Hand-over note, customer visit: heavy six-axis arm

The customer builds industrial arms and sells them through dealers, who put them into fenced cells for palletising, machine loading and spot welding. Their range stops below the heavy class, and dealers are losing whole cells because of it. They want a floor-standing six-axis arm, about 300 a year, at a middle price: solid, but without luxury.

What it must do:
- Carry 165 kg at the tool face, with 2,700 mm reach from the base axis to the wrist centre.
- Turn at least 150° either way at the base.
- Reach at least 95°/s on each of the three main axes and 150°/s on each wrist axis.
- Hold awkward tools: static moments of 850 N m about the fourth and fifth axes and 450 N m about the sixth.
- Return to a taught point within 0.1 mm.
- Work all shifts at up to 40 °C, in dust and splashes (IP54).

What it must fit:
- Tool face to ISO 9409-1-160-11-M12.
- Feet within a 750 mm square. Connectors may stand out behind.
- No more than 1,400 kg, because of the dealers' cranes and trucks.
- The customer's own cabinet, which stands outside the fence: 400 V three-phase, with drives for motors up to 7.5 kW.

What the dealers asked for:
- No axis may drop when power goes. One person must then be able to free a single axis from the base, without drive power.
- Axis positions must survive a cabinet that is switched off.
- If the controller fails, the three main axes must end against something solid, and what bends must be replaceable on site.
- A fitter with hand tools and a hoist must be able to change any motor and zero the axis again.
- Few different spare drives on the shelf.

They have no preference for suppliers or ways of making it.

---

**What the load asks of the shoulder**

1. **J2 sets the design.** With the arm stretched forward, the payload alone gives 1,619 N × 2.59 m = 4.2 kN m. With the links I estimate 11.3 kN m. J3 sees 1,619 N × 1.44 m = 2.3 kN m from the payload and about 3.9 kN m in all.

2. **A gas spring helps J2.** The chosen reducer gives 4,900 N m continuously, less than half of 11,300.
   - A counterweight worth 6,900 N m at 0.8 m would weigh 6,900 / (9.81 × 0.8) = 880 kg, which breaks the mass limit.
   - A nitrogen spring with a Ø60 plunger rises from 165 to about 200 bar over its stroke: 20 MPa × 2,827 mm² = 57 kN. On a 122 mm lever at full forward lean that is 6,900 N m, which leaves the drive about 4,400. Its worst pose comes earlier on the way forward, where the spring's lever is shorter: an estimated 5,120.
   - Its pins line up with J2 within 4° when the arm is upright, so it helps in both directions.

3. **The spring lies outside the shoulder.** Its upper pin is 134 mm from J2, inside the hub's 170 mm radius, so the cylinder must pass in front of the hub. The price is a tilting load on the J2 bearings: 57 kN × 0.14 m = 8 kN m.

**Where the links and motors go**

4. **One cheek, not a fork.** The J2 reducer has its own main bearings, good for 11 kN m of tilt, so a second cheek, with its iron and its bearing, can be left out. The motor sits in the cheek, in line with J2. A saddle props the cheek against the spring's push.

5. **Wrist motors behind the elbow.** Three 12 kg motors at the wrist would load J3 with 36 × 9.81 × 1.19 = 420 N m. Behind the elbow they pull the other way. The cost is three shafts, one inside the other, and mitre gears in the wrist.

6. **J1 motor beside its axis.** It stands 140 mm off and drives an 87-tooth centre gear, which leaves a 70 mm way for cables up the middle. A motor on the axis would force the harness into an outside loop that swings through the full base turn.

**Drives, axis by axis**

Torques at the joint in N m; motor torque is multiplied by the ratio, before losses.

| Axis | Needed, static | Motor | Rated for the axis | Speed | Motor speed |
|---|---|---|---|---|---|
| J1 | none | 35 × 153 = 5,360 | 3,136 | 130°/s | 3,320 rpm |
| J2 | about 5,100 forward | 48 × 200 = 9,600 | 4,900 | 110°/s | 3,670 |
| J3 | about 3,900 | 35 × 170 = 5,950 | 4,900 | 130°/s | 3,680 |
| J4 | 850 | 9.5 × 143 = 1,360 | 1,100 | 175°/s | 4,160 |
| J5 | 850 | 9.5 × 133 = 1,260 | 1,000 | 170°/s | 3,770 |
| J6 | 450 | 9.5 × 83.7 = 795 | 650 | 280°/s | 3,900 |

7. **Three motor types cover six axes**: 5.5 kW for J1 and J3, 7.5 kW for J2, 2 kW for the wrist. The main motors run to 4,000 rpm, the wrist motors to 4,500. J2 and J3 share a reducer frame.

8. **Every motor has a brake.** That of J2 holds 72 × 200 = 14.4 kN m, more than the 11.3 + 0.46 = 11.8 kN m left if the gas is lost and the tool is long. J3's holds 50 × 170 = 8,500 N m against 4,360; those of J4 to J6, with 16 N m each, hold 2,280, 2,130 and 1,340 against 850, 850 and 450.

9. **Hard stops.** J2 and J3 each have a Ø40 steel peg in a soft sleeve. J1 turns nearly a full circle, so a fixed block would cost range. Instead a finger tips a small dog, which stops it at 177° either way.

**Materials and making**

10. **Links in ductile iron, sand cast.** They are hollow, curved and full of bearing seats. Welding would need many plates and stress relief for every link. Aluminium has less than half the stiffness at equal walls. At 300 a year casting should pay, but the printed moulds have still to be priced. The six large castings are moulded in printed sand, so their walls can stand without draft. The lower arm's beam has 14 mm walls.

Making list:
- Base, turret, lower arm, forearm, wrist body, tilt housing and both balancer eyes: ductile iron, sand cast, 3 mm stock on machined faces.
- J1 stop: 42CrMo4, cast and faced.
- Sixteen spur gears: 16MnCr5, hobbed, hardened, flanks ground.
- Shafts, couplings, pins, pegs, stop dog and plunger: 42CrMo4, turned; fitted seats ground.
- Balancer barrel, barrel head, cable sleeve, idler spacer and tool flange: C45, turned; plunger foot: C45, milled. Gland: bronze, turned.
- Motor plate, gear cover and oval cover: aluminium, milled; pivot caps: aluminium, turned.
- Sleeve liner: acetal, turned. Stop buffers: TPU tube, sawn. Gaskets: rubber and foam sheet, cut. Circuit boards: FR4, routed.
- Straps, brackets and panels: sheet, laser cut, bent where needed.
- Bought: motors, cycloidal reducers, mitre gears, bearings, seals, valves, plugs, screws and the release battery.

**Cables, brakes and memory**

11. **The harness twists, it doesn't slide.** It is gripped in the base and again on the turret. J1's 175° is spread over more than a metre of free lead. A Ø28 conduit then passes round the balancer, through the hollow lower arm and in an arch over J3. No cable goes along the wrist.

12. **Two boards sit in the base.** One keeps the encoders alive from two lithium cells. The other frees a brake only while the enable button and that axis's button are both held. The seven buttons are sunk in a guard on the rear plate.

**Order of assembly**

1. Base: stop dog, seal, J1 reducer, centre gear.
2. Turret with its J1 stop, then cable sleeve, liner and J1 motor.
3. Lower arm with the J2 and J3 reducers, hoisted to the cheek; J2 motor.
4. On the bench: J4 tube, J5 tube and J6 shaft into the forearm from behind, then the J4 reducer, motor plate and motors.
5. Wrist with its shimmed mitre gears; the hexagon couplings slide onto the long shafts as it is bolted on.
6. Forearm to the J3 reducer; J3 motor.
7. Balancer onto both pins, then charged.
8. Harness, boards, covers, grease, and zeroing at the notches in the rims.

**Service.** A motor comes off with four screws and two plugs. Its brake goes with it, so the arm must be propped first. On J2 that isn't enough: with an empty flange and the forearm folded, the spring throws the arm up. A bar bolted from turret to lower arm must lock J2 both ways; its size is to be worked out. Stop pegs and the dog's pin have puller threads. Four M20 holes in the feet lift the robot.

**Check against the brief**

| Target | Verdict |
|---|---|
| 165 kg | Missed. Reaching forward, with the load's centre at the tool face and the spring as warm as when it was charged, J2 is estimated at 5,120 N m, and its reducer gives 4,900: missed by 4% for continuous holding. A hall 10 °C colder takes over 3% of the spring's help, up to 240 N m. A tool that loads J5 with 850 N m has its centre 285 mm further out and adds 460 N m: missed by 14%, even in the warm. Leaning right back with the forearm thrown over, 5,520 even without that: missed by 13%. At worst J2 holds 5,520 + 460 + 240 in the cold = 6,220 N m. As the weights are estimates, it needs a reducer rated for about 7,000, at the cost of mass and the frame shared with J3 |
| 2,700 mm reach | Met. J2 stops at 76° forward, where a lower arm of 1,150 mm would give only 350 + 1,150 × sin 76° + 1,199 = 2,665 mm. So it is 1,190 mm long: 350 + 1,190 × sin 76° + 1,199 = 2,704. The tool face reaches 2,944. The extra length costs at most 8 kN × 0.04 m = 320 N m at J2 |
| Base ±150° | Met, ±175° |
| 95 and 150°/s | Met by motor speed; slowest are J2 at 110 and J5 at 170. To be tested under full load at full stretch: lifting at 95°/s, J2 needs up to 6,220 N m × 1.66 rad/s = 10.3 kW plus losses from a 7.5 kW motor, and J3, with the same tool, (3,900 + 460) N m × 1.66 rad/s = 7.2 kW from 5.5. At 150°/s J4 and J5 each need 850 N m × 2.62 rad/s = 2.2 kW from 2, so all four run on short-time overload |
| Wrist moments | Met by motors and reducers: 1,100, 1,000 and 650 N m. The life of the gears between them is to be tested |
| 0.1 mm return | To be tested; J6 has six gear meshes ahead of its reducer |
| 40 °C, all shifts | To be tested |
| IP54 | To be tested |
| Tool face | Met: eleven M12 and a pin hole on 160 mm. The screw pockets cut into the Ø100 recess, so a tool centres on the three lands between them |
| Feet in 750 mm | Met, 660 |
| 1,400 kg | Met only as drawn, at an estimated 1,250. The larger J2 reducer and the castings that grow round it must share the other 150: add them up once they are drawn, and weigh the first arm |
| 400 V, 7.5 kW | Met in volts and power: the largest motor, on J2, has 7.5 kW. Current is open: J2 takes 30 A and 74 A at peak, J1 and J3 23 and 65, and the customer must say whether the cabinet's drives give that |
| No drop; release from the base | Met: each brake holds more than its axis needs (point 8). With the mains gone the cabinet gives no 24 V, so a battery unit with a steady 24 V output comes with the arm, in its own box beside the cabinet, and feeds the release line. That line carries at most 6 A, so 7 Ah last 7 × 0.5 / 6 = 0.58 h, or 35 minutes, even when age has halved them |
| Positions kept | Met: two AA lithium cells of about 2.4 Ah feed the encoders with under 1 mA, so they last at least 4,800 h, or 200 days, with the cabinet off |
| Hard stops | Fitted on J1 to J3; crash tests to come. Drawing a bent peg on site is doubtful: its 0.06 mm press fit, Ø40 × 60, holds with some 85 kN at a friction of 0.12, and an M12 puller screw bears 82 at most. The pegs need an M16 thread or a lighter fit |
| Motor change and zeroing on site | Met for J3 and J4, whose shafts only plug in. Missed for J2: its shaft plugs in too, but the bar that must lock the axis, and its seats on turret and lower arm, have still to be worked out. Spares for J1, J5 and J6 must come with their pinions shrunk on |
| Few spare drives | Missed: three motor types, but J1, J5 and J6 each need their own pinion, which makes six different spares. Dealers must stock the three motors bare and the three pinions loose, and shrink the right pinion on in their workshop before the fitter sets out |
| Middle price | Not costed: castings, reducers and motors must be priced for 300 a year before release |

**Weak spots still open**
- After a fast stroke on a hot day the spring may reach 254 bar and 72 kN. That tilts the J2 bearings with 10.1 of their 11 kN m. With J1 at peak torque as well I estimate 18 of the 22 allowed for a moment. The larger J2 reducer must be picked for both loads.
- At J2's peak torque the J1 bearings see about 22 kN m of tilt: 12.3 from the drive, 6.9 from the spring and 2.8 from the weight on J2. With the spring at 72 kN it is about 24. They are rated for 20.6, so their short-time limit must be confirmed before release, or J2's peak torque cut, and the controller must hold J2 to the same 12.3 when its larger reducer could pass more.
- The turret lets the J2 hub tip by an estimated 2.4 mrad at full lean, which calibration must take out.
- The back of the turret's cheek is thick and may hide a shrinkage void. Cut up a first casting.

**Not yet drawn**
- Release waits for the larger J2 reducer, the J2 lock and the change to the stop pegs; the model that follows has none of these, nor the release battery unit.

design.py (build123d, millimetres) builds the pieces and their assembly, and ends with product, the parts list, where each made piece names the folder of its shop programs. Its other words: bodies: what moves as one, the first standing still; joins: how the copies of a body hold; joints: a tree, each at 0 in the pose drawn; loops: pins that close a linkage; couples: gears, screws, belts and cables; followers: pushed along until they touch; cables: drawn only; order: each copy with the way it comes from, and how far; show: about six seconds of the product at work; stands: false if it is held, hung or bolted down; mounted: what a wall, door or bench holds; pushed: stays until it is moved on; slings: cloth or cord fast to two bodies; yearly: how many are made in a year; spec: the ratings, loads, sizes and flows of such a product; drives: what moves each axis; tools: tool points with their payload; tolerances: datums, sizes and fits that matter, by piece. Part 1 of 5:

FILE: design.py
"""Six-axis industrial arm, 165 kg payload, 2700 mm reach."""

import math
from collections import defaultdict, namedtuple
from functools import cache
from types import SimpleNamespace as Sizes

from build123d import *


# ---------------------------------------------------------------- axes and pose
SHOULDER_X, SHOULDER_Z = 350, 635
ARM_LENGTH = 1190
ELBOW_OFFSET, FOREARM_LENGTH = 150, 1190
FLANGE_X = 240
POSE = Sizes(j2=-45.2, j3=30.4, j5=29.8)

STOCK = 3  # on the machined faces of castings
DRAFT = 1.5
LEAD = 0.6  # lead-in chamfer of seats and shaft ends
SLIP = 0.04  # what a pilot or a running shaft is under its hole
TIGHT = 0.012  # what a ground seat is over the bore of a bearing or hub that is pressed on
SNUG, FLOAT = 0.01, 0.02  # the thin bearings of the wrist's long shafts: the grip of their inner rings, and the play of their outer rings
RING_LEAD = dict(lead=1.5, angle=30)  # mouth of a bore that an O-ring is pushed into
PITCH = {3: 0.5, 4: 0.7, 5: 0.8, 6: 1, 8: 1.25, 10: 1.5, 12: 1.75, 16: 2, 20: 2.5}
TAP_DRILL = {3: 2.5, 4: 3.3, 5: 4.2, 6: 5, 8: 6.8, 10: 8.5, 12: 10.2, 16: 14, 20: 17.5}
CLEAR = {3: 3.4, 4: 4.5, 5: 5.5, 6: 6.6, 8: 9, 10: 11, 12: 13.5, 16: 17.5}
HEAD = {3: (5.5, 2.5), 4: (7, 3), 5: (8.5, 4), 6: (10, 5), 8: (13, 6), 10: (16, 8), 12: (18, 10), 16: (24, 14)}  # across, key
POINT, TWIST = 0.18, 0.3  # height of a 140 and a 118 degree drill point, in diameters
CUTTER = 10  # radius that facing leaves in corners

CUT = Mode.SUBTRACT


# ---------------------------------------------------------------- work planes, each named for the way it looks
def up(z, x=0, y=0):
    return Plane((x, y, z), (1, 0, 0), (0, 0, 1))


def down(z, x=0, y=0):
    return Plane((x, y, z), (1, 0, 0), (0, 0, -1))


def near(y, x=0, z=0):
    return Plane((x, y, z), (1, 0, 0), (0, -1, 0))


def far(y, x=0, z=0):
    return Plane((x, y, z), (1, 0, 0), (0, 1, 0))


def front(x, y=0, z=0):
    return Plane((x, y, z), (0, 1, 0), (1, 0, 0))


def rear(x, y=0, z=0):
    return Plane((x, y, z), (0, -1, 0), (-1, 0, 0))


def radial(r, angle, z):
    return Plane((*polar(r, angle), z), (0, 0, 1), (*polar(1, angle), 0))


def spoke(r, angle, y, x, z):
    """On a drum whose axis runs along y."""
    u, v = polar(1, angle)
    return Plane((x + r * u, y, z + r * v), (0, 1, 0), (u, 0, v))


def polar(r, angle):
    return r * math.cos(math.radians(angle)), r * math.sin(math.radians(angle))


def ring(pcd, count, start=0):
    return [polar(pcd / 2, start + 360 * k / count) for k in range(count)]


def groups(pcd, count, each, step, start=0):
    return [polar(pcd / 2, start + 360 * g / count + step * (k - (each - 1) / 2)) for g in range(count) for k in range(each)]


def corners(x, y, at=(0, 0)):
    return [(at[0] + i * x, at[1] + j * y) for i, j in ((1, 1), (-1, 1), (-1, -1), (1, -1))]


def both(half):
    """A closed outline from its right half."""
    return [*half, *((-p[0], *p[1:]) for p in reversed(half) if p[0])]


def flipped(spots):
    """The same spots, on the plane that looks the other way."""
    return [(x, -y) for x, y in spots]


# ---------------------------------------------------------------- sketches
def outline(points):
    """A face through corners (x, y), (x, y, radius) or (x, y, -chamfer)."""
    runs = []
    for before, p, after in zip([points[-1], *points], points, [*points[1:], points[0]]):
        c = Vector(p[:2])
        if len(p) < 3 or not p[2]:
            runs.append([c])
            continue
        a, b = (Vector(before[:2]) - c).normalized(), (Vector(after[:2]) - c).normalized()
        half = math.acos(a.dot(b)) / 2
        if p[2] < 0:
            runs += [[c - a * p[2]], [c - b * p[2]]]
            continue
        runs.append([c + a * (p[2] / math.tan(half)), c + (a + b).normalized() * (p[2] / math.sin(half) - p[2]), c + b * (p[2] / math.tan(half))])
    edges = []
    for run, following in zip(runs, [*runs[1:], runs[0]]):
        if len(run) == 3:
            edges.append(Edge.make_three_point_arc(*run))
        if (run[-1] - following[0]).length > 1e-6:
            edges.append(Edge.make_line(run[-1], following[0]))
    return Face(Wire(edges))


def box(x0, y0, x1, y1, r=0):
    return [(x0, y0, r), (x1, y0, r), (x1, y1, r), (x0, y1, r)]


def disc(d, at=(0, 0)):
    return Face(Wire.make_circle(d / 2, up(0, *at)))


def oval(x0, r0, x1, r1):
    """Two circles on the x axis, and the lines that touch both."""
    lean = math.degrees(math.acos((r0 - r1) / (x1 - x0)))
    a, b = Vector(x0, 0), Vector(x1, 0)
    a0, a1, b0, b1 = a + polar(r0, lean), a + polar(r0, -lean), b + polar(r1, lean), b + polar(r1, -lean)
    return Face(Wire([Edge.make_three_point_arc(a0, (x0 - r0, 0), a1), Edge.make_line(a1, b1), Edge.make_three_point_arc(b1, (x1 + r1, 0), b0), Edge.make_line(b0, a0)]))


def sector(r0, r1, a0, a1):
    arcs = [Edge.make_three_point_arc(*(polar(r, a) for a in (a0, (a0 + a1) / 2, a1))) for r in (r0, r1)]
    return Face(Wire([arcs[0], Edge.make_line(polar(r0, a1), polar(r1, a1)), arcs[1], Edge.make_line(polar(r1, a0), polar(r0, a0))]))


def rounded(face, r):
    return face.fillet_2d(r, face.vertices())


def hexagon(across):
    return outline(ring(across / math.cos(math.pi / 6), 6))


# ---------------------------------------------------------------- features
def sketch(shape):
    return outline(shape) if isinstance(shape, list) else shape


def pad(shape, on, height, mode=Mode.ADD):
    extrude(on * sketch(shape), height, dir=on.z_dir, mode=mode)


def pocket(shape, on, depth):
    pad(shape, on, -depth, CUT)


def blend(*sections, mode=Mode.ADD):
    """A ruled loft through (outline, plane) pairs."""
    add(Solid.make_loft([(on * sketch(shape)).outer_wire() for shape, on in sections], ruled=True), mode=mode)


def boss(x0, y0, x1, y1, r, on, height, lean=DRAFT, crown=0):
    """A block with round corners that narrows as it rises; crown: the radius of its top edges."""
    d = height * math.tan(math.radians(lean))
    with BuildPart(mode=Mode.PRIVATE) as block:
        blend((box(x0, y0, x1, y1, r), on), (box(x0 + d, y0 + d, x1 - d, y1 - d, r), on.offset(height)))
        if crown:
            fillet(faces().sort_by(Axis(on.origin, on.z_dir))[-1].edges(), crown)
    add(block.part)


def lathe(profile, on=Plane.XY):
    """The solid that a profile of (radius, height) sweeps about the plane's normal."""
    return Solid.revolve(Plane.XZ * sketch(profile), 360, Axis.Z).moved(on.location)


def spin(profile, on=Plane.XY, mode=Mode.ADD):
    add(lathe(profile, on), mode=mode)


Holes = namedtuple("Holes", "on spots d depth thread length pitch end point", defaults=(POINT,))
Seat = namedtuple("Seat", "on d depth lead island angle", defaults=(LEAD, 0, 45))
Flat = namedtuple("Flat", "on x0 y0 x1 y1 lift", defaults=(2 * STOCK,))
NOTCH = Sizes(wide=6, deep=6, inside=5, outside=5)  # in the rim of a link: a gauge blade drops into the notches of both links where the axis is mastered
Notch = namedtuple("Notch", "on r angle size", defaults=(NOTCH,))
HOIST = Sizes(m=12, deep=21, seat=32)  # two holes for DIN 580 eyebolts in each heavy link, which hangs level between them
DOWEL = Sizes(d=8, deep=10)  # clocks each case and each carrier of a reducer to its link
DOWEL_SLOT = Sizes(wide=DOWEL.d + 0.1, deep=DOWEL.deep + 1, inside=0.5, outside=0.5)  # long toward the axis, so that the pilot alone centres the reducer


def drilled(on, spots, d, depth, end="through", point=POINT):
    """Plain holes; end is "through", "point", "flat" (a counterbore) or "reamed"."""
    return Holes(on, spots, d, depth, 0, 0, 0, end, point)


def tapped(on, spots, m, length, through=False):
    return Holes(on, spots, TAP_DRILL[m], length + (0 if through else 3 * PITCH[m]), m, length, PITCH[m], "through" if through else "point")


def port(on, m, wall, pitch=1.5, point=0):
    """The hole of a taper plug."""
    return Holes(on, [(0, 0)], m - pitch, wall, m, wall if wall < 1.2 * m else max(0.7 * m, 12), pitch, "port", point)


def hoist_holes(places):
    return [tapped(on, [(0, 0)], HOIST.m, HOIST.deep) for on in places]


def dowel_hole(on, *spots):
    return drilled(on, list(spots), DOWEL.d, DOWEL.deep + 2, "reamed")


def machine(*features):
    """Cuts flats, notches and round seats, then holes."""
    holes = []
    for f in features:
        if isinstance(f, Flat):
            pad(box(f.x0, f.y0, f.x1, f.y1, CUTTER), f.on, f.lift, CUT)
        elif isinstance(f, Notch):
            pocket(oval(f.r - f.size.inside, f.size.wide / 2, f.r + f.size.outside, f.size.wide / 2).rotate(Axis.Z, f.angle), f.on, f.size.deep)
        elif isinstance(f, Seat):
            r = f.d / 2
            mouth = [(r, -f.lead / math.tan(math.radians(f.angle))), (r + f.lead, 0)] if f.lead else [(r, 0)]
            spin([(f.island / 2, 0), (f.island / 2, -f.depth), (r, -f.depth), *mouth], f.on, CUT)
        else:
            r, m = f.d / 2, f.thread / 2
            mouth = [(m + 6, 3), (m, -3)] if f.end == "port" else [(m or r, 0)]
            step = [(m, -f.length), (r, -f.length)] if 0 < f.length < f.depth else []
            floor = [(m if m and not step else r, -f.depth), (0, -f.depth - f.point * f.d * (f.end in ("point", "reamed", "port")))]
            hole = lathe([(0, mouth[0][1]), *mouth, *step, *floor])
            holes += [hole.moved(f.on.location * Pos(*spot)) for spot in f.spots]
    if holes:
        add(holes, mode=CUT)


def mouths(holes, lift=0):
    """Where the screws of these holes bear."""
    return [holes.on.location * Pos(*spot, lift) for spot in holes.spots]


def threads(*features):
    return [{"male": False, "d": f.thread, "pitch": f.pitch, "from": tuple(f.on.from_local_coords((*s, 0))), "to": tuple(f.on.from_local_coords((*s, -f.length)))} for f in features for s in f.spots]


def smooth(rows, count):
    """Rows at even steps of their first column, on curves through the given ones that never overshoot."""
    rates = [[(v - u) / (b[0] - a[0]) for u, v in zip(a, b)] for a, b in zip(rows, rows[1:])]
    slopes = [rates[0], *([2 * p * q / (p + q) if p * q > 0 else 0 for p, q in zip(a, b)] for a, b in zip(rates, rates[1:])), rates[-1]]
    out = []
    for i in range(count):
        s = rows[0][0] + i * (rows[-1][0] - rows[0][0]) / (count - 1)
        k = max(j for j in range(len(rows) - 1) if rows[j][0] <= s)
        h = rows[k + 1][0] - rows[k][0]
        t = (s - rows[k][0]) / h
        out.append([(1 + 2 * t) * (1 - t) ** 2 * a + t * (1 - t) ** 2 * h * p + t * t * (3 - 2 * t) * b + t * t * (t - 1) * h * q for a, b, p, q in zip(rows[k], rows[k + 1], slopes[k], slopes[k + 1])])
    return out


# ---------------------------------------------------------------- bought drives: the sizes that the links are cut to
# Reducers: z = 0 is the face on which the case seats, and the carrier's face, with its O-ring at the radius "ring", lies at "face"
J1_REDUCER = Sizes(flange_d=424, flange=40, body_d=390, body=82, core_d=350, out_d=350, face=142, input_d=180, ratio=44, case_pin=polar(198, 92), out_pin=(155, 0),
                   case_m=12, case_spots=[polar(198, 2 + 9 * k) for k in (5, 6, *range(14, 25), *range(28, 37))], out_m=16, out_spots=ring(250, 16, 11.25))
MAIN_REDUCER = Sizes(flange_d=325, flange=30, body_d=272, body=55, core_d=236, out_d=256, face=70, ring=62, input_d=56, case_m=12, case_spots=ring(300, 24, 7.5),
                     out_m=16, out_spots=groups(226, 4, 3, 20), inner_spots=ring(156, 12, 15), j2_ratio=201, j3_ratio=171, case_pin=(150, 0), out_pin=polar(113, 33))
J4_REDUCER = Sizes(flange_d=240, flange=37, body_d=190, body=45, core_d=160, out_d=196, face=71, ring=52, input_d=72, ratio=121, case_pin=polar(109, 135), out_pin=polar(82.5, 200),
                   case_m=10, case_spots=groups(218, 4, 6, 9.5), out_m=10, out_spots=[polar(82.5, a) for a in (45, 57.5, *(102.5 + 12.5 * k for k in range(7)), *(222.5 + 12.5 * k for k in range(8)))])
J5_REDUCER = Sizes(flange_d=220, flange=24, body_d=180, body=26, core_d=156, out_d=180, face=40, ring=52, input_d=46, ratio=81, case_pin=(100.5, 0), out_pin=polar(75, 130),
                   case_m=8, case_spots=ring(201, 16, 11.25), out_m=10, out_spots=groups(150, 1, 10, 23))
J6_REDUCER = Sizes(flange_d=200, flange=20, body_d=140, body=30, core_d=120, out_d=150, face=36, ring=25, input_d=28, ratio=41, case_pin=(90, 0), out_pin=polar(54, 70),
                   case_m=8, case_spots=ring(180, 16, 11.25), out_m=6, out_spots=[*groups(108, 3, 6, 13.5, 10), *groups(82, 3, 3, 27, 10)])
POWER, LARGE_POWER, SIGNAL = Sizes(d=28, thread=23, pitch=1, plug=42), Sizes(d=46, thread=40, pitch=1.5, plug=70), Sizes(d=21, thread=17, pitch=1, plug=32)  # M23, M40 and M17 circular connectors
MAIN_MOTOR = Sizes(kind="Main", side=176, flange=20, clip=232, body=170, length=162, brake=55, cap_d=110, cap=40, spigot=114.3, shaft=35, reach=79, key=(10, 8),
                   m=12, spots=ring(200, 4, 45), screw=40, ring=62, cord=4, rotor_d=110, rotor=102, power=LARGE_POWER, plug_at=(30, -134))
SHOULDER_MOTOR = Sizes(**{**vars(MAIN_MOTOR), "kind": "Shoulder", "length": 213, "rotor": 153, "plug_at": (30, -185)})
WRIST_MOTOR = Sizes(kind="Wrist", side=130, flange=12, clip=165, body=124, length=138, brake=38, cap_d=90, cap=37, spigot=110, shaft=22, reach=36, key=(6, 6),
                    m=8, spots=ring(145, 4, 45), screw=25, ring=58.5, cord=2, rotor_d=76, rotor=86, power=POWER, plug_at=(24, -116))
SPIGOT = 5
STRAP = Sizes(conduit=28, liner=(34, 27), inside=33, high=32.5, width=28, sheet=2, radius=2, span=82, holes=[(-31, 0), (31, 0)])  # it squeezes a rubber liner onto the conduit
PAIR = Sizes(leads=[(16, -4.5), (8, 9)], squeeze=0.5)  # the power and the signal lead of a main motor, side by side in a strap
CLIP = Sizes(bore=23, band=3.5, width=15, tab=2, reach=24)  # cushioned P-clip, DIN 3016
GLAND = Sizes(m=63, hole=63.5, head_d=72, head=22, long=10, nut=(70, 6), leads=[(28, (-12, -4)), (16, (3, 18.5)), (8, (-14, 18)), (16, (18, 2)), (8, (11, -16))])  # it seals and holds the harness in the base
PEG = Sizes(d=40, tight=0.06, socket=60, high=48, lip_d=42, lip=2, sleeve_d=56, sleeve=36, pad_d=76)  # stop peg of J2 and J3
PIN = Sizes(d=45, shank_d=50, shank=32, tight=0.06, flange_d=96, flange=16, collar_d=53, fillet=1, root=4, face=-218, boss_d=100, screws=ring(76, 8, 22.5))  # balancer pins
PLUG, SMALL_PLUG = 20, 10

# ---------------------------------------------------------------- base
BASE = Sizes(half=330, clip=70, foot=150, waist=300, plate=28, relief=6, top=290, deck=170, under=140, seal_d=110, seal=12, bore=94, blend=(266, 62), foot_fillet=40, fillet=6)
DRUM = [(240, 287), (243, 215), (249, 140), (268, 68), (297, 27)]
DRUM_ROOM = [(0, -20), (270, -20), (268, 14, 20), (228, 90, 60), (226, BASE.under - STOCK, 12), (43, BASE.under - STOCK), (43, BASE.deck + 4),
             (217, BASE.deck + 4, 10), (220, BASE.top + 20), (0, BASE.top + 20)]
REAR_BOX = Sizes(back=-477, front=-370, half=162, top=215, neck=142, neck_top=166, ridge=58, pad=219, wall=16, mouth=(-120, 42, 120, 180), screws=[*corners(134, 82, (0, 111)), (0, 29), (0, 193)])
SIDE_BOX = Sizes(face=-311, half=99, low=14, top=135, mid=75, back=-262, mouth=(-78, 29, 78, 121), screws=corners(88, 51, (0, 75)), mid_x=38, cable=(0, 75))
BOARD = Sizes(width=68, height=80, thick=1.6, holes=corners(29, 35), standoff=10)
GROMMET = Sizes(hole=25, d=25.6, lip=31, long=12, lead=5, ways=(8.4, 2.8, -2.8, -8.4))
J1_STOP = Sizes(inner=246, outer=286, half_angle=36, low=284, finger=13, tip=290, tip_low=236, screws=[polar(266, a) for a in (-30, -17, 17, 30)], dowels=[polar(266, a) for a in (-9, 9)], dowel=16)
# The finger of the J1 stop tips a dog over, until its buffer meets the wall of a pocket at 177 degrees either way; after a crash both are renewed. Behind the drum
DOG = Sizes(x=-271, pivot=156, d=34, low=-18, top=110, swing=13, pin=20, pin_long=90, keeper=18, play=0.1, block=-318, sleeve_d=50, sleeve=36, sleeve_low=22)
DRAIN = Sizes(r=249, z=155, wall=24, inner=63)  # outlet of the J1 grease, through the deck to the far side
ANCHORS = [spot for a, b in ((295, 200), (200, 295)) for spot in corners(a, b)]
BASE_PINS = [(262, 262), (-262, -262)]
EARTH_X = -312
# A wall shuts the connector box off from the open underside; the plate in it sits on four studs, which set the squeeze of its foam gasket
BULKHEAD = Sizes(x=-277, mid=72, window=(-70, -37, 70, 37), plate=(-98, -47, 98, 47), screws=corners(86, 22), stud_d=13, stud=4, foam=6, gland=(-10, 0), grommet=(52, 0))
BULKHEAD_FACE = rear(BULKHEAD.x, 0, BULKHEAD.mid)
EYES = Sizes(m=20, spots=corners(232, 232), d=48, top=32)  # four DIN 580 eyebolts in the feet lift the whole robot
BASE_CUTS = dict(
    feet=[Flat(down(0), x - 110, y - 110, x + 110, y + 110, STOCK + 1) for x, y in corners(235, 235)],
    under_deck=Seat(down(BASE.under - STOCK - 1), 290, STOCK + 1, 0),
    carrier_seat=Seat(up(BASE.deck + 4), J1_REDUCER.out_d, 4),
    seal_seat=Seat(up(BASE.deck), BASE.seal_d, BASE.seal),
    sleeve_bore=Seat(up(BASE.deck - BASE.seal), BASE.bore, BASE.deck - BASE.seal - BASE.under, 0),
    earth_pad=Flat(up(REAR_BOX.pad), -340, -45, -280, 45),
    eye_faces=[Seat(up(EYES.top + STOCK + 1, *spot), EYES.d + 4, STOCK + 1, 0) for spot in EYES.spots],
    notch=Notch(up(BASE.top), DRUM[0][0], 135),
    side_face=Flat(near(SIDE_BOX.face), -125, -20, 125, 160, 12),
    rear_face=Flat(rear(REAR_BOX.back), -190, -20, 190, 240, 12),
    carrier_holes=drilled(down(BASE.under), J1_REDUCER.out_spots, CLEAR[16], BASE.deck - BASE.under),
    anchors=drilled(down(0), ANCHORS, 24, BASE.plate + 2),
    pins=drilled(down(0), BASE_PINS, 20, BASE.plate + 2),
    dog_hole=drilled(rear(DOG.block, 0, DOG.pivot), [(0, 0)], DOG.pin, DOG.pin_long - 1, "reamed", TWIST),
    keeper_hole=tapped(rear(DOG.block, DOG.keeper, DOG.pivot), [(0, 0)], 8, 20),  # the screw's wide washer laps over the end of the dog's pin
    carrier_pin=dowel_hole(up(BASE.deck), J1_REDUCER.out_pin),
    eye_holes=tapped(up(EYES.top), EYES.spots, EYES.m, EYES.top, True),
    harness_holes=tapped(BULKHEAD_FACE.offset(BULKHEAD.stud), BULKHEAD.screws, 6, 14),
    earth_hole=tapped(up(REAR_BOX.pad), [(EARTH_X, 0)], 6, 14),
    side_screws=tapped(near(SIDE_BOX.face), SIDE_BOX.screws, 5, 12),
    rear_screws=tapped(rear(REAR_BOX.back), REAR_BOX.screws, 5, 12),
    board_holes=tapped(near(SIDE_BOX.back), [(side * SIDE_BOX.mid_x + x, SIDE_BOX.mid + y) for side in (-1, 1) for x, y in BOARD.holes], 3, 8),
    battery_way=drilled(near(SIDE_BOX.back), [SIDE_BOX.cable], GROMMET.hole, 34),
    tag_holes=tapped(near(-REAR_BOX.half - 6), [(-430, 30), (-430, 60)], 6, 12),
    well=port(radial(244, -83, 189), PLUG, 30),
    drain=port(radial(DRAIN.r, 90, DRAIN.z), PLUG, DRAIN.wall, point=TWIST),
    drain_way=drilled(radial(DRAIN.r - DRAIN.wall, 90, DRAIN.z), [(0, 0)], 14, DRAIN.r - DRAIN.wall - DRAIN.inner + 1, "point", TWIST),
    drain_mouth=drilled(up(BASE.deck), [(0, DRAIN.inner)], 8, BASE.deck - DRAIN.z, "point", TWIST))


@cache
def base_shell():
    b, r, s = BASE, REAR_BOX, SIDE_BOX
    with BuildPart() as shell:
        with BuildSketch(Plane.XZ):
            with BuildLine():
                Spline(*DRUM)
                Polyline(DRUM[-1], (DRUM[-1][0], b.relief), (0, b.relief), (0, b.top), (DRUM[0][0] - 3, b.top), DRUM[0])
            make_face()
        revolve(axis=Axis.Z)
        # the battery box and the neck of the connector box, both blended into the drum
        cheek = lambda lean: both([(s.half + 2, b.relief), (s.half - 1, s.top - lean, 12)])
        hood = lambda half, top: both([(half, b.relief), (half - 4, top, 18)])
        neck = ((r.front - 10, 6, r.top - 3), (r.front + 20, 1, 186), (r.front + 60, 0, r.neck_top + 3), (-170, 0, r.neck_top))
        for sections in ([(cheek(0), near(-200)), (cheek(1), near(s.face - STOCK))], [(hood(r.neck + w, z), front(x)) for x, w, z in neck]):
            blend(*sections)
            fillet([e for e in shell.edges(Select.NEW) if e.center().Z > b.relief + 1], b.fillet)
        lobe = [(b.waist, b.foot - 40, 30), (b.half, b.foot, 20), (b.half, b.half - b.clip, 30), (b.half - b.clip, b.half, 30), (b.foot, b.half, 20), (b.foot - 40, b.waist, 30)]
        plan = [(*polar(math.hypot(x, y), a + math.degrees(math.atan2(y, x))), radius) for a in (0, 90, 180, 270) for x, y, radius in lobe]
        with BuildPart():  # the plate, into which the drum runs out
            spin([(0, b.relief), (2 * b.half, b.relief), (2 * b.half, b.plate), (DRUM[-1][0] - 2, b.plate, b.foot_fillet), b.blend, (0, b.blend[1])])
            blend((plan, up(b.relief)), ([(0.99 * x, 0.99 * y, radius) for x, y, radius in plan], up(70)), mode=Mode.INTERSECT)
        for a in (0, 90, 180, 270):
            sole = [(b.half - 1, b.foot, 10), (b.half - 1, b.half - b.clip, 30), (b.half - b.clip, b.half - 1, 30), (b.foot, b.half - 1, 10), (b.foot, 245, 10), (245, b.foot, 10)]
            pad(outline(sole).rotate(Axis.Z, a), up(b.relief), -b.relief - STOCK)
        for spot in EYES.spots:
            pad(disc(EYES.d, spot), up(b.relief), EYES.top + STOCK - b.relief)
        # connector box, and the ridge that carries the dog of the J1 stop
        boss(r.back - 8, -r.half, r.front, r.half, 16, up(b.relief), r.top - b.relief, 1, 14)
        pocket(box(-200, -20, 200, 240), front(r.back - STOCK), 20)
        pad(both([(r.ridge + 12, 150), (r.ridge, r.top + 1, 10)]), front(r.front - 20), 165)
        boss(-326, -26, -290, 26, 8, up(r.top - 5), r.pad + STOCK - r.top + 5, 3)
        blend((box(-443, b.relief, -417, 72, 5), near(-r.half + 8)), (box(-442, b.relief + 1, -418, 71, 5), near(-r.half - 6)))
    return shell.part


def dog_wall(z):
    """Half the width of the dog's pocket, so far above its pivot."""
    swing = math.radians(DOG.swing)
    return DOG.sleeve_d / 2 / math.cos(swing) + z * math.tan(swing)


@cache
def base_room():
    """What the cores leave open"""
    r, s = REAR_BOX, SIDE_BOX
    floor = BASE.relief + r.wall
    with BuildPart() as room:
        spin(DRUM_ROOM)
        pad(box(-s.half, BASE.relief, s.half, s.top, 10), near(s.back + 16), 40, CUT)
        pad(box(*r.mouth, 15), rear(r.back + 25), 60)
        pad(box(r.wall - r.half + 4, floor, r.half - r.wall - 4, r.top - r.wall, 12), front(r.back + 20), r.front - r.back - 20 - r.wall)
        pad(box(r.wall - r.neck + 4, floor, r.neck - r.wall - 4, r.neck_top - r.wall, 12), front(r.front - 25), BULKHEAD.x - r.front + 25)
        pad(box(r.wall - r.ridge, floor + 20, r.ridge - r.wall, r.top - r.wall - 3, 12), front(r.front - 25), BULKHEAD.x - r.front + 25)
        pad(box(-r.ridge, DOG.pivot - 34, r.ridge, r.top), front(DOG.block), 60, CUT)
        for d, low in ((DOG.d + 2, DOG.low - 6), (DOG.sleeve_d + 5, DOG.sleeve_low - 8)):
            pad(both([(dog_wall(z), DOG.pivot + z, 4) for z in (low, 74)]), front(DOG.x - d / 2), d)
        pad(box(*BULKHEAD.window, 12), BULKHEAD_FACE.offset(10), -110)
        for spot in BULKHEAD.screws:
            pad(disc(BULKHEAD.stud_d, spot), BULKHEAD_FACE, BULKHEAD.stud, CUT)
        pad(box(*s.mouth, 10), near(s.back), 85)
    return room.part


def cut_list(cuts):
    return [f for item in cuts.values() for f in (item if isinstance(item, list) else [item])]


def finish_casting(shell, room, cuts):
    with BuildPart() as casting:
        add(shell)
        add(room, mode=CUT)
        machine(*cut_list(cuts))
    return casting.part


def make_base():
    return finish_casting(base_shell(), base_room(), BASE_CUTS)


# ---------------------------------------------------------------- turret
TURRET = Sizes(under=307, floor=352, radius=265, nose=(323, -145), recess=5, gear_room=254, gear_roof=339, hub=332, bore=96, motor_y=140, motor_z=416, mount=20, pinion_well=37, washer=8, root=20,
               wall=(235, 255, 122, 224), wall_top=550, clamp_angle=-112, clamp_r=268, clamp_z=345)
# The shoulder of the cheek stops the lower arm's peg before the window bracket reaches the balancer; it lies behind the arm
CHEEK = Sizes(near=-70, far=110, hub=168, back=148, shoulder=691, seat=-45, motor=-15, well=138, wall=20, lug=(552, 628),
              slope=[(323, 304), (432, 447), (492, 546)], edge=6)
LOWER_PIN = (-131, 495)
POST = Sizes(near=-182, far=-136, half=64, rib=(-88, -90), edge=7)
SLEEVE = Sizes(d=90, bore=78, flange_d=120, flange=8, low=150, screws=ring(108, 4, 45))
# The balancer pushes post and cheek apart, so a saddle props the back of the cheek on the neck of the J1 motor mount; it lies behind the cheek
SADDLE = Sizes(clear=SLEEVE.flange_d / 2 + 3, angle=40, corner=30, waist=25, sweep=46, tap=24)
J1_CASE_Z = TURRET.under + TURRET.recess
SHOULDER = (SHOULDER_X, SHOULDER_Z)
J2_MASTER = -45  # where the notches of J2 are in line; those of the other axes are at 0
# Seats of the three straps that hold the harness after its arch: the conduit behind the rear wall, the leads of J1 on top of it, those of J2 on the cheek
WALL_R = (TURRET.wall[0] + TURRET.wall[1]) / 2
ARCH_PADS = [Plane(radial(TURRET.radius, 186, 505).location * Rot(0, 0, -49)), Plane(up(TURRET.wall_top, *polar(WALL_R, 135)).location * Rot(0, 0, 45)), rear(CHEEK.back, 58, 560)]
TURRET_HOISTS = [up(SHOULDER_Z + CHEEK.hub + 1, SHOULDER_X, (CHEEK.seat + CHEEK.motor) / 2), up(TURRET.wall_top, *polar(WALL_R, 155))]
TURRET_CUTS = dict(
    underside=Flat(down(TURRET.under), -290, -290, 350, 290, STOCK + 1),
    case_seat=Seat(down(TURRET.under), J1_REDUCER.flange_d, TURRET.recess),
    sleeve_face=Seat(up(TURRET.floor + TURRET.root), SLEEVE.flange_d + 2, TURRET.root + 1, 0),
    sleeve_bore=Seat(down(TURRET.hub), TURRET.bore, TURRET.floor - TURRET.hub, 0),
    sleeve_lead=Seat(up(TURRET.floor - 1), TURRET.bore, 6, **RING_LEAD),
    j1_notch=Notch(down(TURRET.under), TURRET.radius, -BASE_CUTS["notch"].angle),
    j2_notch=Notch(near(CHEEK.near, *SHOULDER), CHEEK.hub, -J2_MASTER),
    j1_motor_face=Flat(up(TURRET.motor_z, 0, TURRET.motor_y), -100, -100, 100, 100),
    j1_spigot=Seat(up(TURRET.motor_z, 0, TURRET.motor_y), MAIN_MOTOR.spigot, SPIGOT + 1),
    carrier_seat=Seat(near(CHEEK.near, *SHOULDER), MAIN_REDUCER.out_d, CHEEK.seat - CHEEK.near),
    j2_motor_face=Seat(far(CHEEK.motor + STOCK + 1, *SHOULDER), 256, STOCK + 1, 0),
    j2_spigot=Seat(near(CHEEK.seat, *SHOULDER), MAIN_MOTOR.spigot, CHEEK.motor - CHEEK.seat),
    pin_face=Flat(near(PIN.face, *LOWER_PIN), -65, -65, 65, 65),
    pin_seat=Seat(near(PIN.face, *LOWER_PIN), PIN.shank_d, PIN.shank + 1, PIN.fillet + 0.5),
    case_spots=drilled(up(TURRET.floor + TURRET.root), J1_REDUCER.case_spots, 22, TURRET.root + 1, "flat"),
    case_holes=drilled(up(TURRET.floor - 1), J1_REDUCER.case_spots, CLEAR[12], TURRET.floor - 1 - J1_CASE_Z),
    carrier_holes=drilled(far(CHEEK.motor, *SHOULDER), MAIN_REDUCER.out_spots, CLEAR[16], CHEEK.motor - CHEEK.seat),
    j1_motor_holes=tapped(up(TURRET.motor_z, 0, TURRET.motor_y), MAIN_MOTOR.spots[:3], 12, TURRET.mount, True),
    saddle_hole=tapped(up(TURRET.motor_z, 0, TURRET.motor_y), MAIN_MOTOR.spots[3:], 12, SADDLE.tap),
    j2_motor_holes=tapped(near(CHEEK.seat, *SHOULDER), MAIN_MOTOR.spots, 12, CHEEK.motor - CHEEK.seat, True),
    sleeve_holes=tapped(up(TURRET.floor - 1), SLEEVE.screws, 5, 10),
    stop_holes=tapped(down(TURRET.under), J1_STOP.screws, 12, 21),
    stop_dowels=drilled(down(TURRET.under), J1_STOP.dowels, J1_STOP.dowel, J1_STOP.dowel + 2, "reamed", TWIST),
    case_pin=dowel_hole(down(J1_CASE_Z), *flipped([J1_REDUCER.case_pin])),
    carrier_pin=dowel_hole(near(CHEEK.seat, *SHOULDER), *flipped([MAIN_REDUCER.out_pin])),
    pin_holes=tapped(near(PIN.face, *LOWER_PIN), PIN.screws, 8, 20),
    harness_holes=[tapped(on, STRAP.holes, 6, 12) for on in ARCH_PADS],
    hoist_holes=hoist_holes(TURRET_HOISTS),
    clamp_holes=tapped(radial(TURRET.clamp_r, TURRET.clamp_angle, TURRET.clamp_z + 3), STRAP.holes, 6, 16),
    tag_holes=tapped(near(CHEEK.near - 5), [(167, 461), (167, 483)], 6, 12),
    grease=port(up(TURRET.floor, 0, -100), PLUG, TURRET.floor - TURRET.gear_roof),
    drain=port(spoke(CHEEK.hub, 123, (CHEEK.seat + CHEEK.motor) / 2, *SHOULDER), SMALL_PLUG, CHEEK.hub - 52, 1))  # outlet of the J2 grease


def saddle_plan():
    """The foot of the cheek, drawn out round the cable sleeve into the neck of the J1 motor mount."""
    t, c, s = TURRET, CHEEK, SADDLE
    neck, side, slant = t.motor_y - s.clear, MAIN_MOTOR.side / 2, math.radians(s.angle)
    start, turn = (s.clear - c.near * math.sin(slant)) / math.cos(slant), s.clear * math.tan(math.pi / 4 - slant / 2)
    return [(start, c.near, s.corner), (c.slope[1][0], c.near), (c.slope[1][0], c.far), (side, c.far, s.waist), (side, t.motor_y + neck, neck),
            (-neck, t.motor_y + neck, neck), (-neck, s.clear, neck), (turn, s.clear, s.clear)]


@cache
def turret_shell():
    t, c = TURRET, CHEEK
    low, (x, z) = t.under - STOCK, LOWER_PIN
    rib = box(POST.rib[0], POST.far - 20, x + POST.half, POST.rib[1], 10)
    with BuildPart() as shell:
        # cheek, saddle, rear wall and post rise from the floor in fillets
        pad(disc(4 * t.radius), up(low), t.floor - low)
        with BuildSketch(up(t.floor)):
            add([outline(saddle_plan()), sector(*t.wall), outline(rib)])
            add(outline([(x - POST.half, POST.near, POST.edge), (x + POST.half, POST.near, POST.edge), (x + POST.half, POST.far), (x - POST.half, POST.far)]))
        extrude(amount=t.root + 2)
        fillet([e for foot in faces().sort_by(Axis.Z).filter_by(Plane.XY)[1].inner_wires() for e in foot.edges()], t.root)
        # floor: round behind, drawn out to the foot of the cheek in front
        with BuildSketch(up(low)):
            with BuildLine():
                ThreePointArc(polar(t.radius, 62), (-t.radius, 0), polar(t.radius, -64))
                Polyline(polar(t.radius, -64), t.nose, (t.nose[0] + 50, c.near - 20), (t.nose[0] + 50, c.far), (t.nose[0], c.far), polar(t.radius, 62))
            make_face()
        extrude(amount=t.motor_z - low, mode=Mode.INTERSECT)
        pocket([c.slope[0], (c.slope[1][0], low), c.slope[1]], near(-t.radius), 2 * t.radius)
        # cheek, with the shoulder and the lug that the J2 stop peg meets
        with BuildPart():
            with BuildSketch(near(c.near)):
                add(outline([(c.back, low), c.slope[0], (*c.slope[1], 400), c.slope[2], (SHOULDER_X, c.shoulder), (c.back, c.shoulder, 10)]))
                add(disc(2 * c.hub, SHOULDER))
            extrude(amount=c.near - c.far)
            fillet([e for e in edges().group_by(Axis.Y)[0] if e.center().Z > low + 1], c.edge)
            pocket([(c.far, 600), (c.far + 20, 600), (c.far + 20, 810), (c.far - 52, 810)], front(600), 500)
        pad([(c.lug[0] - 50, c.lug[1]), (*c.lug, 5), (c.lug[0], c.lug[1] - 20, 10), (c.lug[0] - 58, c.lug[1] - 78)], near(c.near), -42)
        blend((box(-10, 0, 10, 46, 6), front(c.lug[0] - 45, -8, c.lug[1])), (box(-8, 2, 8, 44, 5), front(c.lug[0] - 30, -8, c.lug[1])))
        blend((box(208, t.floor + t.root, 334, 470, 14), near(c.near)), (box(216, t.floor + t.root + 6, 326, 464, 10), near(c.near + 8)), mode=CUT)
        pad(box(155, 450, 179, 500, 4), near(c.near), 5)
        pocket(box(-55, 320, 20, t.floor, 4), front(400), 72)
        # rear wall, and the post of the balancer's lower pin
        pad(sector(*t.wall), up(t.floor), t.wall_top - t.floor)
        with BuildPart():
            pad([(x - POST.half, t.floor), (x + POST.half, t.floor), (x + POST.half, z + POST.half, 60), (x - POST.half, z + POST.half, 60)], near(POST.far), POST.far - POST.near)
            fillet([e for e in edges().group_by(Axis.Y)[0] if e.center().Z > t.floor + 1], POST.edge)
        pad(rib, up(t.floor), z - t.floor)
        spin([(0, 0), (PIN.boss_d / 2 + 6, 0), (PIN.boss_d / 2, 8, 8), (PIN.boss_d / 2 - 1, POST.near - PIN.face + STOCK), (0, POST.near - PIN.face + STOCK)], near(POST.near, x, z))
        pad(box(-38, -17, 46, 17, 4), radial(t.clamp_r, t.clamp_angle, t.clamp_z), -22)
        boss(-43, -16, 43, 16, 5, ARCH_PADS[0].offset(-18), 18, 4)
        for on, deep in zip(TURRET_HOISTS, (10, 36)):
            spin([(0, -deep - 14), (8, -deep - 14), (HOIST.seat / 2, -deep), (HOIST.seat / 2, 0), (0, 0)], on)
        # saddle and J1 motor mount
        with BuildPart():
            pad(saddle_plan(), up(t.floor), c.shoulder - t.floor)
            top = t.motor_z + SADDLE.sweep + 2
            pad([(-t.radius, t.floor), (c.back + c.wall, t.floor), (c.back + c.wall, top), (c.back, top), (c.back, t.motor_z, SADDLE.sweep), (-t.radius, t.motor_z)], near(t.radius), 2 * t.radius, Mode.INTERSECT)
        half = MAIN_MOTOR.side / 2
        pad(outline(box(-half, -half, half, half, 14)) - disc(2 * SADDLE.clear, (0, -t.motor_y)), up(t.motor_z - t.mount, 0, t.motor_y), t.mount + STOCK)
    return shell.part


@cache
def turret_room():
    """Gear room, motor well and the hollow of the cheek"""
    t, c = TURRET, CHEEK
    with BuildPart() as room:
        spin([(0, 280), (t.gear_room / 2 + 2, 280), (t.gear_room / 2, t.gear_roof, 3), (66, t.gear_roof), (64, t.hub), (t.bore / 2 - STOCK, t.hub), (t.bore / 2 - STOCK, 375), (0, 375)])
        spin([(0, 280), (t.pinion_well, 280), (t.pinion_well, 350), (52, 370), (52, t.motor_z + 25), (0, t.motor_z + 25)], up(0, 0, t.motor_y))
        inner, outer = MAIN_MOTOR.spigot / 2 - STOCK, MAIN_REDUCER.out_d / 2 - STOCK
        spin([(0, c.near - 25), (outer, c.near - 25), (outer, c.seat - STOCK), (inner, c.seat - STOCK), (inner, c.motor + STOCK), (c.well, c.motor + STOCK, 8), (c.well + 12, c.far + 25), (0, c.far + 25)], far(0, *SHOULDER))
        with BuildSketch(near(c.near + c.wall + 6)):
            add(outline([(c.back + c.wall, t.floor + 16, 12), (342, t.floor + 16, 12), (430, 484), (c.back + c.wall, 590)]))
            add(disc(2 * (c.well + c.wall + 8), SHOULDER), mode=CUT)
        extrude(amount=c.near - c.far + 2 * c.wall + 6)
        pad(box(195, 385, 305, 455, 20), near(c.far + 25), 55)
        pad(disc(PIN.shank_d - 2 * STOCK - 4), near(POST.far + 15, *LOWER_PIN), POST.far - PIN.face + 40)
    return room.part


def make_turret():
    return finish_casting(turret_shell(), turret_room(), TURRET_CUTS)


# ---------------------------------------------------------------- lower arm: origin on J2, z toward J3
# Sections: z, half width and y of the outer face, half width, y of the two creases, half width and y of the back
ARM_ROWS = [(0, 140, -207, 167, -190, -94, 160, -88), (130, 112, -246, 160, -206, -98, 150, -88), (275, 78, -314, 151, -234, -113, 128, -90),
            (510, 71, -358, 139, -292, -174, 108, -140), (725, 74, -378, 139, -315, -228, 108, -194), (980, 81, -378, 144, -317, -244, 114, -210)]
ELBOW_ROW = (ARM_LENGTH, 151, -345, 176, -295, -208, 168, -200)
ELBOW_FACE = [(100, -110), (153, -20), (153, 14), (149, 46), (93, 130), (50, 150)]
ELBOW_POCKET = [(46, -194, 25), (74, -162, 25), (141, 8, 30), (137, 42, 30), (82, 125, 30), (48, 142, 30)]
ARM = Sizes(wall=14, hub=170, hub_face=-208, j2_rim=-85, head=178, head_face=-346, j3_rim=-197, floor=-322, room=(50, ARM_LENGTH - 178), hub_wall=172, scoop=33, j2_peg=200, j3_peg=ARM_LENGTH - 205,
            window=(56, 228, 404), pads=[(898, -385), (694, -385), (493, -372)], pad=(65, 13), bracket_y=-229, bracket_at=(-9, 219), clamp_z=ARM_LENGTH - 128)
UPPER_PIN = (131, 30)
J2_CASE_Y, J3_CASE_Y = ARM.j2_rim - MAIN_REDUCER.flange, ARM.j3_rim - MAIN_REDUCER.flange
WINDOW_PAD = near(ARM.bracket_y, *ARM.bracket_at).rotated((0, ARM.scoop, 0))
WINDOW_SCREWS = [(-34, 0), (34, 0)]
ELBOW_SCREWS = corners(56, 10)
ARM_HOISTS = [rear(-170, -165, 62), rear(-175, -275, ARM_LENGTH - 62)]
ARM_CUTS = dict(
    rims=[Seat(far(y + STOCK + 1, 0, z), 2 * ARM.head + 8, STOCK + 1, 0) for y, z in ((ARM.j2_rim, 0), (ARM.j3_rim, ARM_LENGTH))],
    peg_faces=[Flat(far(y, 0, z), -45, -45, 45, 45) for y, z in ((ARM.j2_rim, ARM.j2_peg), (ARM.j3_rim, ARM.j3_peg))],
    flange_seats=[Seat(far(y, 0, z), MAIN_REDUCER.flange_d + 1, MAIN_REDUCER.flange, 0) for y, z in ((ARM.j2_rim, 0), (ARM.j3_rim, ARM_LENGTH))],
    case_seats=[Seat(far(y, 0, z), MAIN_REDUCER.body_d, 20, **RING_LEAD) for y, z in ((J2_CASE_Y, 0), (J3_CASE_Y, ARM_LENGTH))],
    peg_seats=[Seat(far(y, 0, z), PEG.d, PEG.socket) for y, z in ((ARM.j2_rim, ARM.j2_peg), (ARM.j3_rim, ARM.j3_peg))],
    notches=[Notch(far(ARM.j2_rim), ARM.hub, 0), Notch(far(ARM.j3_rim, 0, ARM_LENGTH), ARM.head, 180)],
    pad_faces=[Flat(near(y, 0, z), -80, -25, 80, 25) for z, y in ARM.pads],
    pin_face=Flat(near(PIN.face, *UPPER_PIN), -62, -62, 62, 62),
    pin_seat=Seat(near(PIN.face, *UPPER_PIN), PIN.shank_d, PIN.shank + 1, PIN.fillet + 0.5),
    case_holes=[tapped(far(y, 0, z), MAIN_REDUCER.case_spots, 12, 24) for y, z in ((J2_CASE_Y, 0), (J3_CASE_Y, ARM_LENGTH))],
    case_pins=[dowel_hole(far(y, 0, z), MAIN_REDUCER.case_pin) for y, z in ((J2_CASE_Y, 0), (J3_CASE_Y, ARM_LENGTH))],
    pin_holes=tapped(near(PIN.face, *UPPER_PIN), PIN.screws, 8, 20),
    pad_holes=[tapped(near(y, 0, z), [(-x, 0), (x, 0)], m, 12) for z, y in ARM.pads for x, m in ((41, 8), (14, 6))],
    bracket_holes=tapped(WINDOW_PAD, [*WINDOW_SCREWS, (0, 0)], 6, 15),
    clamp_holes=tapped(near(ARM.floor, 0, ARM.clamp_z), [*ELBOW_SCREWS, *STRAP.holes], 6, 15),
    hoist_holes=hoist_holes(ARM_HOISTS),
    grease=[port(near(ARM.hub_face, 0, -120), PLUG, 34), port(near(ARM.floor, 0, ARM_LENGTH + 110), PLUG, 34)])


def arm_section(row, wall=0):
    z, face, y_face, side, y_out, y_in, back, y_back = row
    slant = 0.42 * wall
    return (up(z) * outline(both([(face - slant, y_face + wall), (side - wall, y_out + slant), (side - wall, y_in - slant), (back - slant, y_back - wall)]))).outer_wire()


def arm_scoop(wall=0):
    """The slanted hollow in which the balancer lies when the arm leans back."""
    on = front(0).rotated((0, ARM.scoop, 0)).offset(-400)
    y = ARM.hub_face + wall
    return Solid.extrude(on * outline([(y, -300), (y, 250 + wall, 120 + wall), (y - 300, 320 + wall), (y - 300, -300)]), on.z_dir * 800)

@cache
def arm_shell():
    a = ARM
    with BuildPart() as shell:
        add(Solid.make_loft([arm_section(row) for row in smooth(ARM_ROWS, 12)]))
        add(Solid.make_loft([arm_section(ARM_ROWS[-1]), arm_section(ELBOW_ROW)], ruled=True))
        add(arm_scoop(), mode=CUT)
        spin([(0, a.hub_face), (a.hub - 28, a.hub_face), (a.hub, a.hub_face + 18, 6), (a.hub, a.j2_rim + STOCK), (0, a.j2_rim + STOCK)], far(0))
        with BuildPart():
            pad(disc(2 * a.head), far(a.head_face, 0, ARM_LENGTH), a.j3_rim + STOCK - a.head_face)
            grown = lambda k: [(k * x, k * z) for x, z in both(ELBOW_FACE)]
            blend((grown(1), near(a.head_face, 0, ARM_LENGTH)), (grown(1.5), near(a.head_face + 155, 0, ARM_LENGTH)), mode=Mode.INTERSECT)
        pad(disc(2 * a.hub), far(a.j3_rim + STOCK, 0, ARM_LENGTH), -MAIN_REDUCER.flange)  # the rim runs right round the J3 case
        # elbow pocket, in two steps
        rim, step = both(ELBOW_POCKET), [(0.9 * x, 0.92 * z - 6, r - 5) for x, z, r in both(ELBOW_POCKET)]
        pad(rim, near(a.floor - 9, 0, ARM_LENGTH), 70, CUT)
        pad(step, near(a.floor, 0, ARM_LENGTH), 10, CUT)
        for z, y in a.pads:
            boss(-a.pad[0] - 3, -a.pad[1] - 3, a.pad[0] + 3, a.pad[1] + 3, 6, near(y + 28, 0, z), 28 + STOCK, 6)
        boss(-58, -17, 62, 17, 6, WINDOW_PAD.offset(-32), 32, 5)
        spin([(0, -30), (PIN.boss_d / 2 - 14, -30), (PIN.boss_d / 2 + 2, -12, 6), (PIN.boss_d / 2, a.hub_face - PIN.face + STOCK), (0, a.hub_face - PIN.face + STOCK)], near(a.hub_face, *UPPER_PIN))
        for y, z in ((a.j2_rim, a.j2_peg), (a.j3_rim, a.j3_peg)):
            pad(disc(PEG.pad_d), far(y + STOCK, 0, z), -30)
        for on in ARM_HOISTS:
            pad(disc(HOIST.seat), on, -18)
    return shell.part


@cache
def arm_room():
    """The hollow of the beam with its window, and the rooms of both reducers"""
    a = ARM
    rows = [row for row in smooth([*ARM_ROWS, ELBOW_ROW], 120) if a.room[0] <= round(row[0]) <= a.room[1]][::6]
    with BuildPart() as room:
        add(Solid.make_loft([arm_section(row, a.wall) for row in rows]))
        add(arm_scoop(a.wall + 2), mode=CUT)
        pad(disc(2 * a.hub_wall), near(0), 400, CUT)
        half, low, high = a.window
        rise = half * math.tan(math.radians(a.scoop))
        pad([(-half, low + rise + 14, 22), (half, low - rise + 14, 14), (half, high, 25), (-half, high, 25)], near(-185), 175)
        for y, z in ((a.j2_rim, a.j2_peg), (a.j3_rim, a.j3_peg)):
            pocket(disc(PEG.pad_d), far(y, 0, z), PEG.socket + 12)
        bore, mouth = MAIN_REDUCER.body_d / 2, MAIN_REDUCER.flange_d / 2 - STOCK
        for y, z in ((J2_CASE_Y, 0), (J3_CASE_Y, ARM_LENGTH)):
            floor = -MAIN_REDUCER.body - 7
            spin([(0, floor), (bore + 2, floor, 6), (bore + 2, -19), (bore - STOCK, -14), (bore - STOCK, STOCK), (mouth, STOCK), (mouth, 60), (0, 60)], far(y, 0, z))
        pad(disc(PIN.shank_d - 2 * STOCK - 2), near(PIN.face + PIN.shank - 2, *UPPER_PIN), PIN.shank + 20)
    return room.part


def make_lower_arm():
    return finish_casting(arm_shell(), arm_room(), ARM_CUTS)


# ---------------------------------------------------------------- forearm: origin on J4, over J3
FORE = Sizes(radius=120, wall=14, nose=797, back=-126, belly=-59, belly_wall=12, flat=110, flat_x=(255, 585), keel=(170, 575), ring=165, ring_near=-182, seat=-157, motor=-127, collar=-60, well=122,
             lobe=-92, case_half=94, bulkhead=(-40, -14), hub=-4, bearing_x=-23, dam=(632, 646), clamp=(215, 45, -136), clamp_tilt=32, bracket=(215, 15), bracket_z=-124, top_pads=(90, 260), rear_pad=-85, top=130)
ELBOW = (0, -ELBOW_OFFSET)
SPUR = Sizes(module=2, pinion=39, wheels=(46, 46, 41), width=16, angles=(142, 38, 270), planes=(-66, -98, -122))  # J4, J5, J6: the pinion of J5 passes the smaller wheel of J6
MOTOR_SPOTS = [polar(SPUR.module * (SPUR.pinion + wheel) / 2, a) for wheel, a in zip(SPUR.wheels, SPUR.angles)]
GEAR_CASE = [(88, -152, 22), (88, -60, 12), (138, -44, 20), (138, 120, 60)]
PLATE = Sizes(thick=16, screws=both([(30, 111), (129, 19), (116, -32), (76, -70), (76, -128)]), dowels=[(-94, -34), (76, -100)])
PLATE_ZONES = [(-150, -72, 139, 150), (-150, -165, FORE.case_half, -40)]
FORE_SCREWS = [(-28, 0), (28, 0)]
FORE_PAD = near(FORE.clamp[2], *FORE.clamp[:2]).rotated((0, FORE.clamp_tilt - 90, 0))
CLIP_PADS = [down(-134, 257, -59), far(126, 40, 0), far(GEAR_CASE[-1][0], -109, -5)]
FORE_HOISTS = [up(FORE.top, FORE.rear_pad + 1), up(FORE.radius - 1.5, 540)]
FORE_CUTS = dict(
    nose_face=Seat(front(FORE.nose + STOCK + 1), 2 * FORE.radius + 8, STOCK + 1, 0),
    case_seat=Seat(front(FORE.nose), J4_REDUCER.body_d, J4_REDUCER.body + 6, **RING_LEAD),
    seal_seat=Seat(front(FORE.dam[1]), 72, 9),
    back_face=[Flat(rear(FORE.back), *zone, STOCK + 1) for zone in PLATE_ZONES],
    bearing_seat=Seat(rear(FORE.bulkhead[0]), 80, FORE.bearing_x + 13 - FORE.bulkhead[0]),
    clip_groove=Seat(rear(FORE.bearing_x - 2.65), 83.5, 2.65, 0),
    pinion_seat=Seat(rear(FORE.bulkhead[0] - 1, *MOTOR_SPOTS[0]), 52, 8),
    pinion_relief=Seat(rear(FORE.bulkhead[0] + 7, *MOTOR_SPOTS[0]), 48, 1.5, 0),
    j3_notch=Notch(near(FORE.ring_near, *ELBOW), FORE.ring, 180), j4_notch=Notch(front(FORE.nose), FORE.radius, 45),
    carrier_seat=Seat(near(FORE.ring_near, *ELBOW), MAIN_REDUCER.out_d, FORE.seat - FORE.ring_near),
    spigot=Seat(near(FORE.seat, *ELBOW), MAIN_MOTOR.spigot, FORE.motor - FORE.seat),
    motor_face=Seat(far(FORE.motor + STOCK + 1, *ELBOW), 178, STOCK + 1, 0),
    motor_spots=drilled(far(FORE.motor + STOCK + 1, *ELBOW), MAIN_MOTOR.spots, 36, STOCK + 1, "flat"),
    carrier_spots=drilled(far(FORE.motor, *ELBOW), MAIN_REDUCER.inner_spots, 25, 16.5, "flat"),
    carrier_holes=drilled(far(FORE.motor - 16.5, *ELBOW), MAIN_REDUCER.inner_spots, CLEAR[16], FORE.motor - 16.5 - FORE.seat),
    motor_holes=tapped(near(FORE.seat, *ELBOW), MAIN_MOTOR.spots, 12, FORE.motor - FORE.seat, True),
    case_holes=tapped(front(FORE.nose), J4_REDUCER.case_spots, 10, 21),
    plate_holes=tapped(rear(FORE.back), PLATE.screws, 8, 17),
    dowel_holes=drilled(rear(FORE.back), PLATE.dowels, 8, 14, "reamed"),
    case_pin=dowel_hole(front(FORE.nose), J4_REDUCER.case_pin),
    carrier_pin=dowel_hole(near(FORE.seat, *ELBOW), *flipped([MAIN_REDUCER.out_pin])),
    clamp_holes=tapped(FORE_PAD, STRAP.holes, 6, 16),
    clip_holes=[tapped(on, [(0, 0)], 6, 12) for on in CLIP_PADS],
    bracket_holes=tapped(down(FORE.bracket_z, *FORE.bracket), FORE_SCREWS, 6, 15),
    hoist_holes=hoist_holes(FORE_HOISTS),
    top_holes=tapped(up(FORE.top), [(x, y) for x in FORE.top_pads for y in (-26, 26)], 8, 14),
    grease=[port(down(-FORE.radius, x), PLUG, 22) for x in (668, 722)],
    gear_ports=[port(up(GEAR_CASE[-1][1], -109), SMALL_PLUG, 23, 1), port(down(GEAR_CASE[0][1], -112), SMALL_PLUG, 26, 1)],  # fill and drain of the gear room
    drain=port(spoke(FORE.ring, 270, (FORE.seat + FORE.motor) / 2, *ELBOW), SMALL_PLUG, FORE.ring - 52, 1))  # outlet of the J3 grease


def belly_cut(wall=0):
    """Room under the tube for the J3 motor."""
    z = FORE.belly + wall
    return outline([(FORE.lobe - wall, z, 6), (112 + wall, z, 30), (185 + wall, -135), (FORE.lobe - wall, -135)])


@cache
def forearm_shell():
    f = FORE
    with BuildPart() as shell:
        pad(disc(2 * f.radius), front(f.bulkhead[0] - 20), f.nose + STOCK - f.bulkhead[0] + 20)
        # shallow flats on both sides and underneath
        for side in (-1, 1):
            pocket([(f.flat_x[0] - 45, side * 135), (f.flat_x[0], side * f.flat, 40), (f.flat_x[1] - 28, side * f.flat, 40), (f.flat_x[1] + 30, side * 131)], up(f.radius), 2 * f.radius)
        pocket([(f.keel[0] - 45, -135), (f.keel[0], -f.flat), (f.keel[1] - 50, -f.flat, 60), (f.keel[1] + 45, -131)], near(-f.radius), 2 * f.radius)
        # gear case of the wrist drives, running out into the tube
        pad(both(GEAR_CASE), front(f.back - STOCK), f.lobe - f.back + STOCK)
        upper = lambda k: both([(124 * k, f.belly, 20), (124 * k, 109 * k, 56 * k)])
        blend((upper(1), front(f.lobe)), (upper(1), front(f.bulkhead[0])), (upper(0.75), front(60)))
        pocket(belly_cut(), near(-200), 400)
        # J3 housing: ring, stop ears and collar round the motor
        spin([(0, f.ring_near), (f.ring, f.ring_near, 3), (f.ring, f.motor, 40), (f.ring - 22, f.collar, 6), (0, f.collar)], far(0, *ELBOW))
        pad([(-150, 40), (-208, 78, 8), (-185, 122, 20), (-70, 172, 60), (62, 168, 60), (214, 26, 8), (214, -20, 8), (140, -16)], near(f.ring_near + 2, *ELBOW), -40)
        blend(([(-110, 100), (-60, 168), (60, 164), (205, 24), (150, 0)], near(f.ring_near + 40, *ELBOW)), ([(-100, 110), (-50, 235), (120, 235), (270, 110), (170, 70)], near(-62, *ELBOW)))
        boss(-50, -27, 50, 27, 10, near(-100, 126, 14).rotated((0, 57, 0)), 52, 11, 6)
        for zone in PLATE_ZONES:
            pad(box(*zone, CUTTER), rear(f.back - STOCK), 60, CUT)
        # pads for the user's gear and for the harness
        for x in f.top_pads:
            boss(x - 12, -42, x + 12, 42, 4, up(f.radius - 16), f.top - f.radius + 16, 3)
        boss(f.rear_pad - 10, -42, f.rear_pad + 12, 42, 4, up(f.radius - 16), f.top - f.radius + 16, 3)
        pad(disc(HOIST.seat), FORE_HOISTS[1], 5, CUT)
        for on, height in zip(CLIP_PADS, (42, 12)):
            boss(-12, -12, 12, 12, 6, on.offset(-height), height, 4)
        for on in (near(-92, 352, 48), far(92, 352, 48)):
            boss(-30, -13, 30, 13, 5, on, 44, 4, 3)
        boss(-46, -22, 46, 22, 6, FORE_PAD.offset(-60), 60, 4)
        boss(-44, -18, 44, 18, 6, down(-f.flat + 12, *f.bracket), -f.flat + 12 - f.bracket_z, 4)
    return shell.part


@cache
def forearm_room():
    """Tube, grease room of J4 ahead of the dam, gear room and motor well"""
    f = FORE
    inner, seat = f.radius - f.wall, J4_REDUCER.body_d / 2 - STOCK
    with BuildPart() as room:
        spin([(0, f.hub), (50, f.hub, 3), (56, f.bulkhead[1], 5), (inner, f.bulkhead[1], 10), (inner, f.flat_x[0] - 60), (f.flat - f.wall + 2, f.flat_x[0]), (f.flat - f.wall + 2, f.flat_x[1] - 30), (inner, f.flat_x[1] + 30),
              (inner, f.dam[0], 8), (33, f.dam[0]), (33, f.dam[1]), (inner, f.dam[1], 8), (inner, 720), (seat, 748), (seat, f.nose + 30), (0, f.nose + 30)], front(0))
        pocket(belly_cut(f.belly_wall), near(-200), 400)
        pocket(box(f.hub, -f.radius, f.flat_x[0], f.belly_wall - f.flat), near(-200), 400)  # the wall over the start of the lower flat
        pocket(disc(HOIST.seat), FORE_HOISTS[1], HOIST.deep + 13)
        pad(disc(72), front(f.bulkhead[0] - 5), f.hub - f.bulkhead[0] + 10)
        pad(disc(102), front(f.back - 30), f.bulkhead[0] - f.back + 30)
        pad(box(-112, 7, 112, 97, 44), front(f.back - 30), f.bulkhead[0] - f.back + 29)
        pad(box(-46, -126, 46, 0, 44), front(f.back - 30), f.lobe - 10 - f.back + 30)
        bore, mouth = MAIN_MOTOR.spigot / 2 - STOCK, MAIN_REDUCER.out_d / 2 - STOCK
        spin([(0, f.ring_near - 25), (mouth, f.ring_near - 25), (mouth, f.seat - STOCK), (bore, f.seat - STOCK), (bore, f.collar), (0, f.collar)], far(0, *ELBOW))
        with BuildPart():
            pad(disc(2 * f.well), far(f.motor - 3, *ELBOW), f.collar - f.motor + 20)
            pad(box(-200, f.belly, 200, 100), near(0), 200, CUT)
            pad(box(-200, -165, f.lobe, 0), near(0), f.case_half, CUT)
            for d, spot in ((172, (0, 0)), *((31, spot) for spot in MAIN_MOTOR.spots)):
                pad(disc(d, spot), far(f.motor - 3, *ELBOW), 3 + STOCK, CUT)
    return room.part


def make_forearm():
    return finish_casting(forearm_shell(), forearm_room(), FORE_CUTS)


# ---------------------------------------------------------------- wrist body: origin at the wrist centre
WRIST = Sizes(back=FORE.nose + J4_REDUCER.face - FOREARM_LENGTH, flange=25, flange_r=103, bevels=(2, 5), neck=(63, 56), tip=-114, bore=72, lip=69, side=108, floor=132, rim=165,
              case=(49, 64), wall=11, disc=103, clip=126)
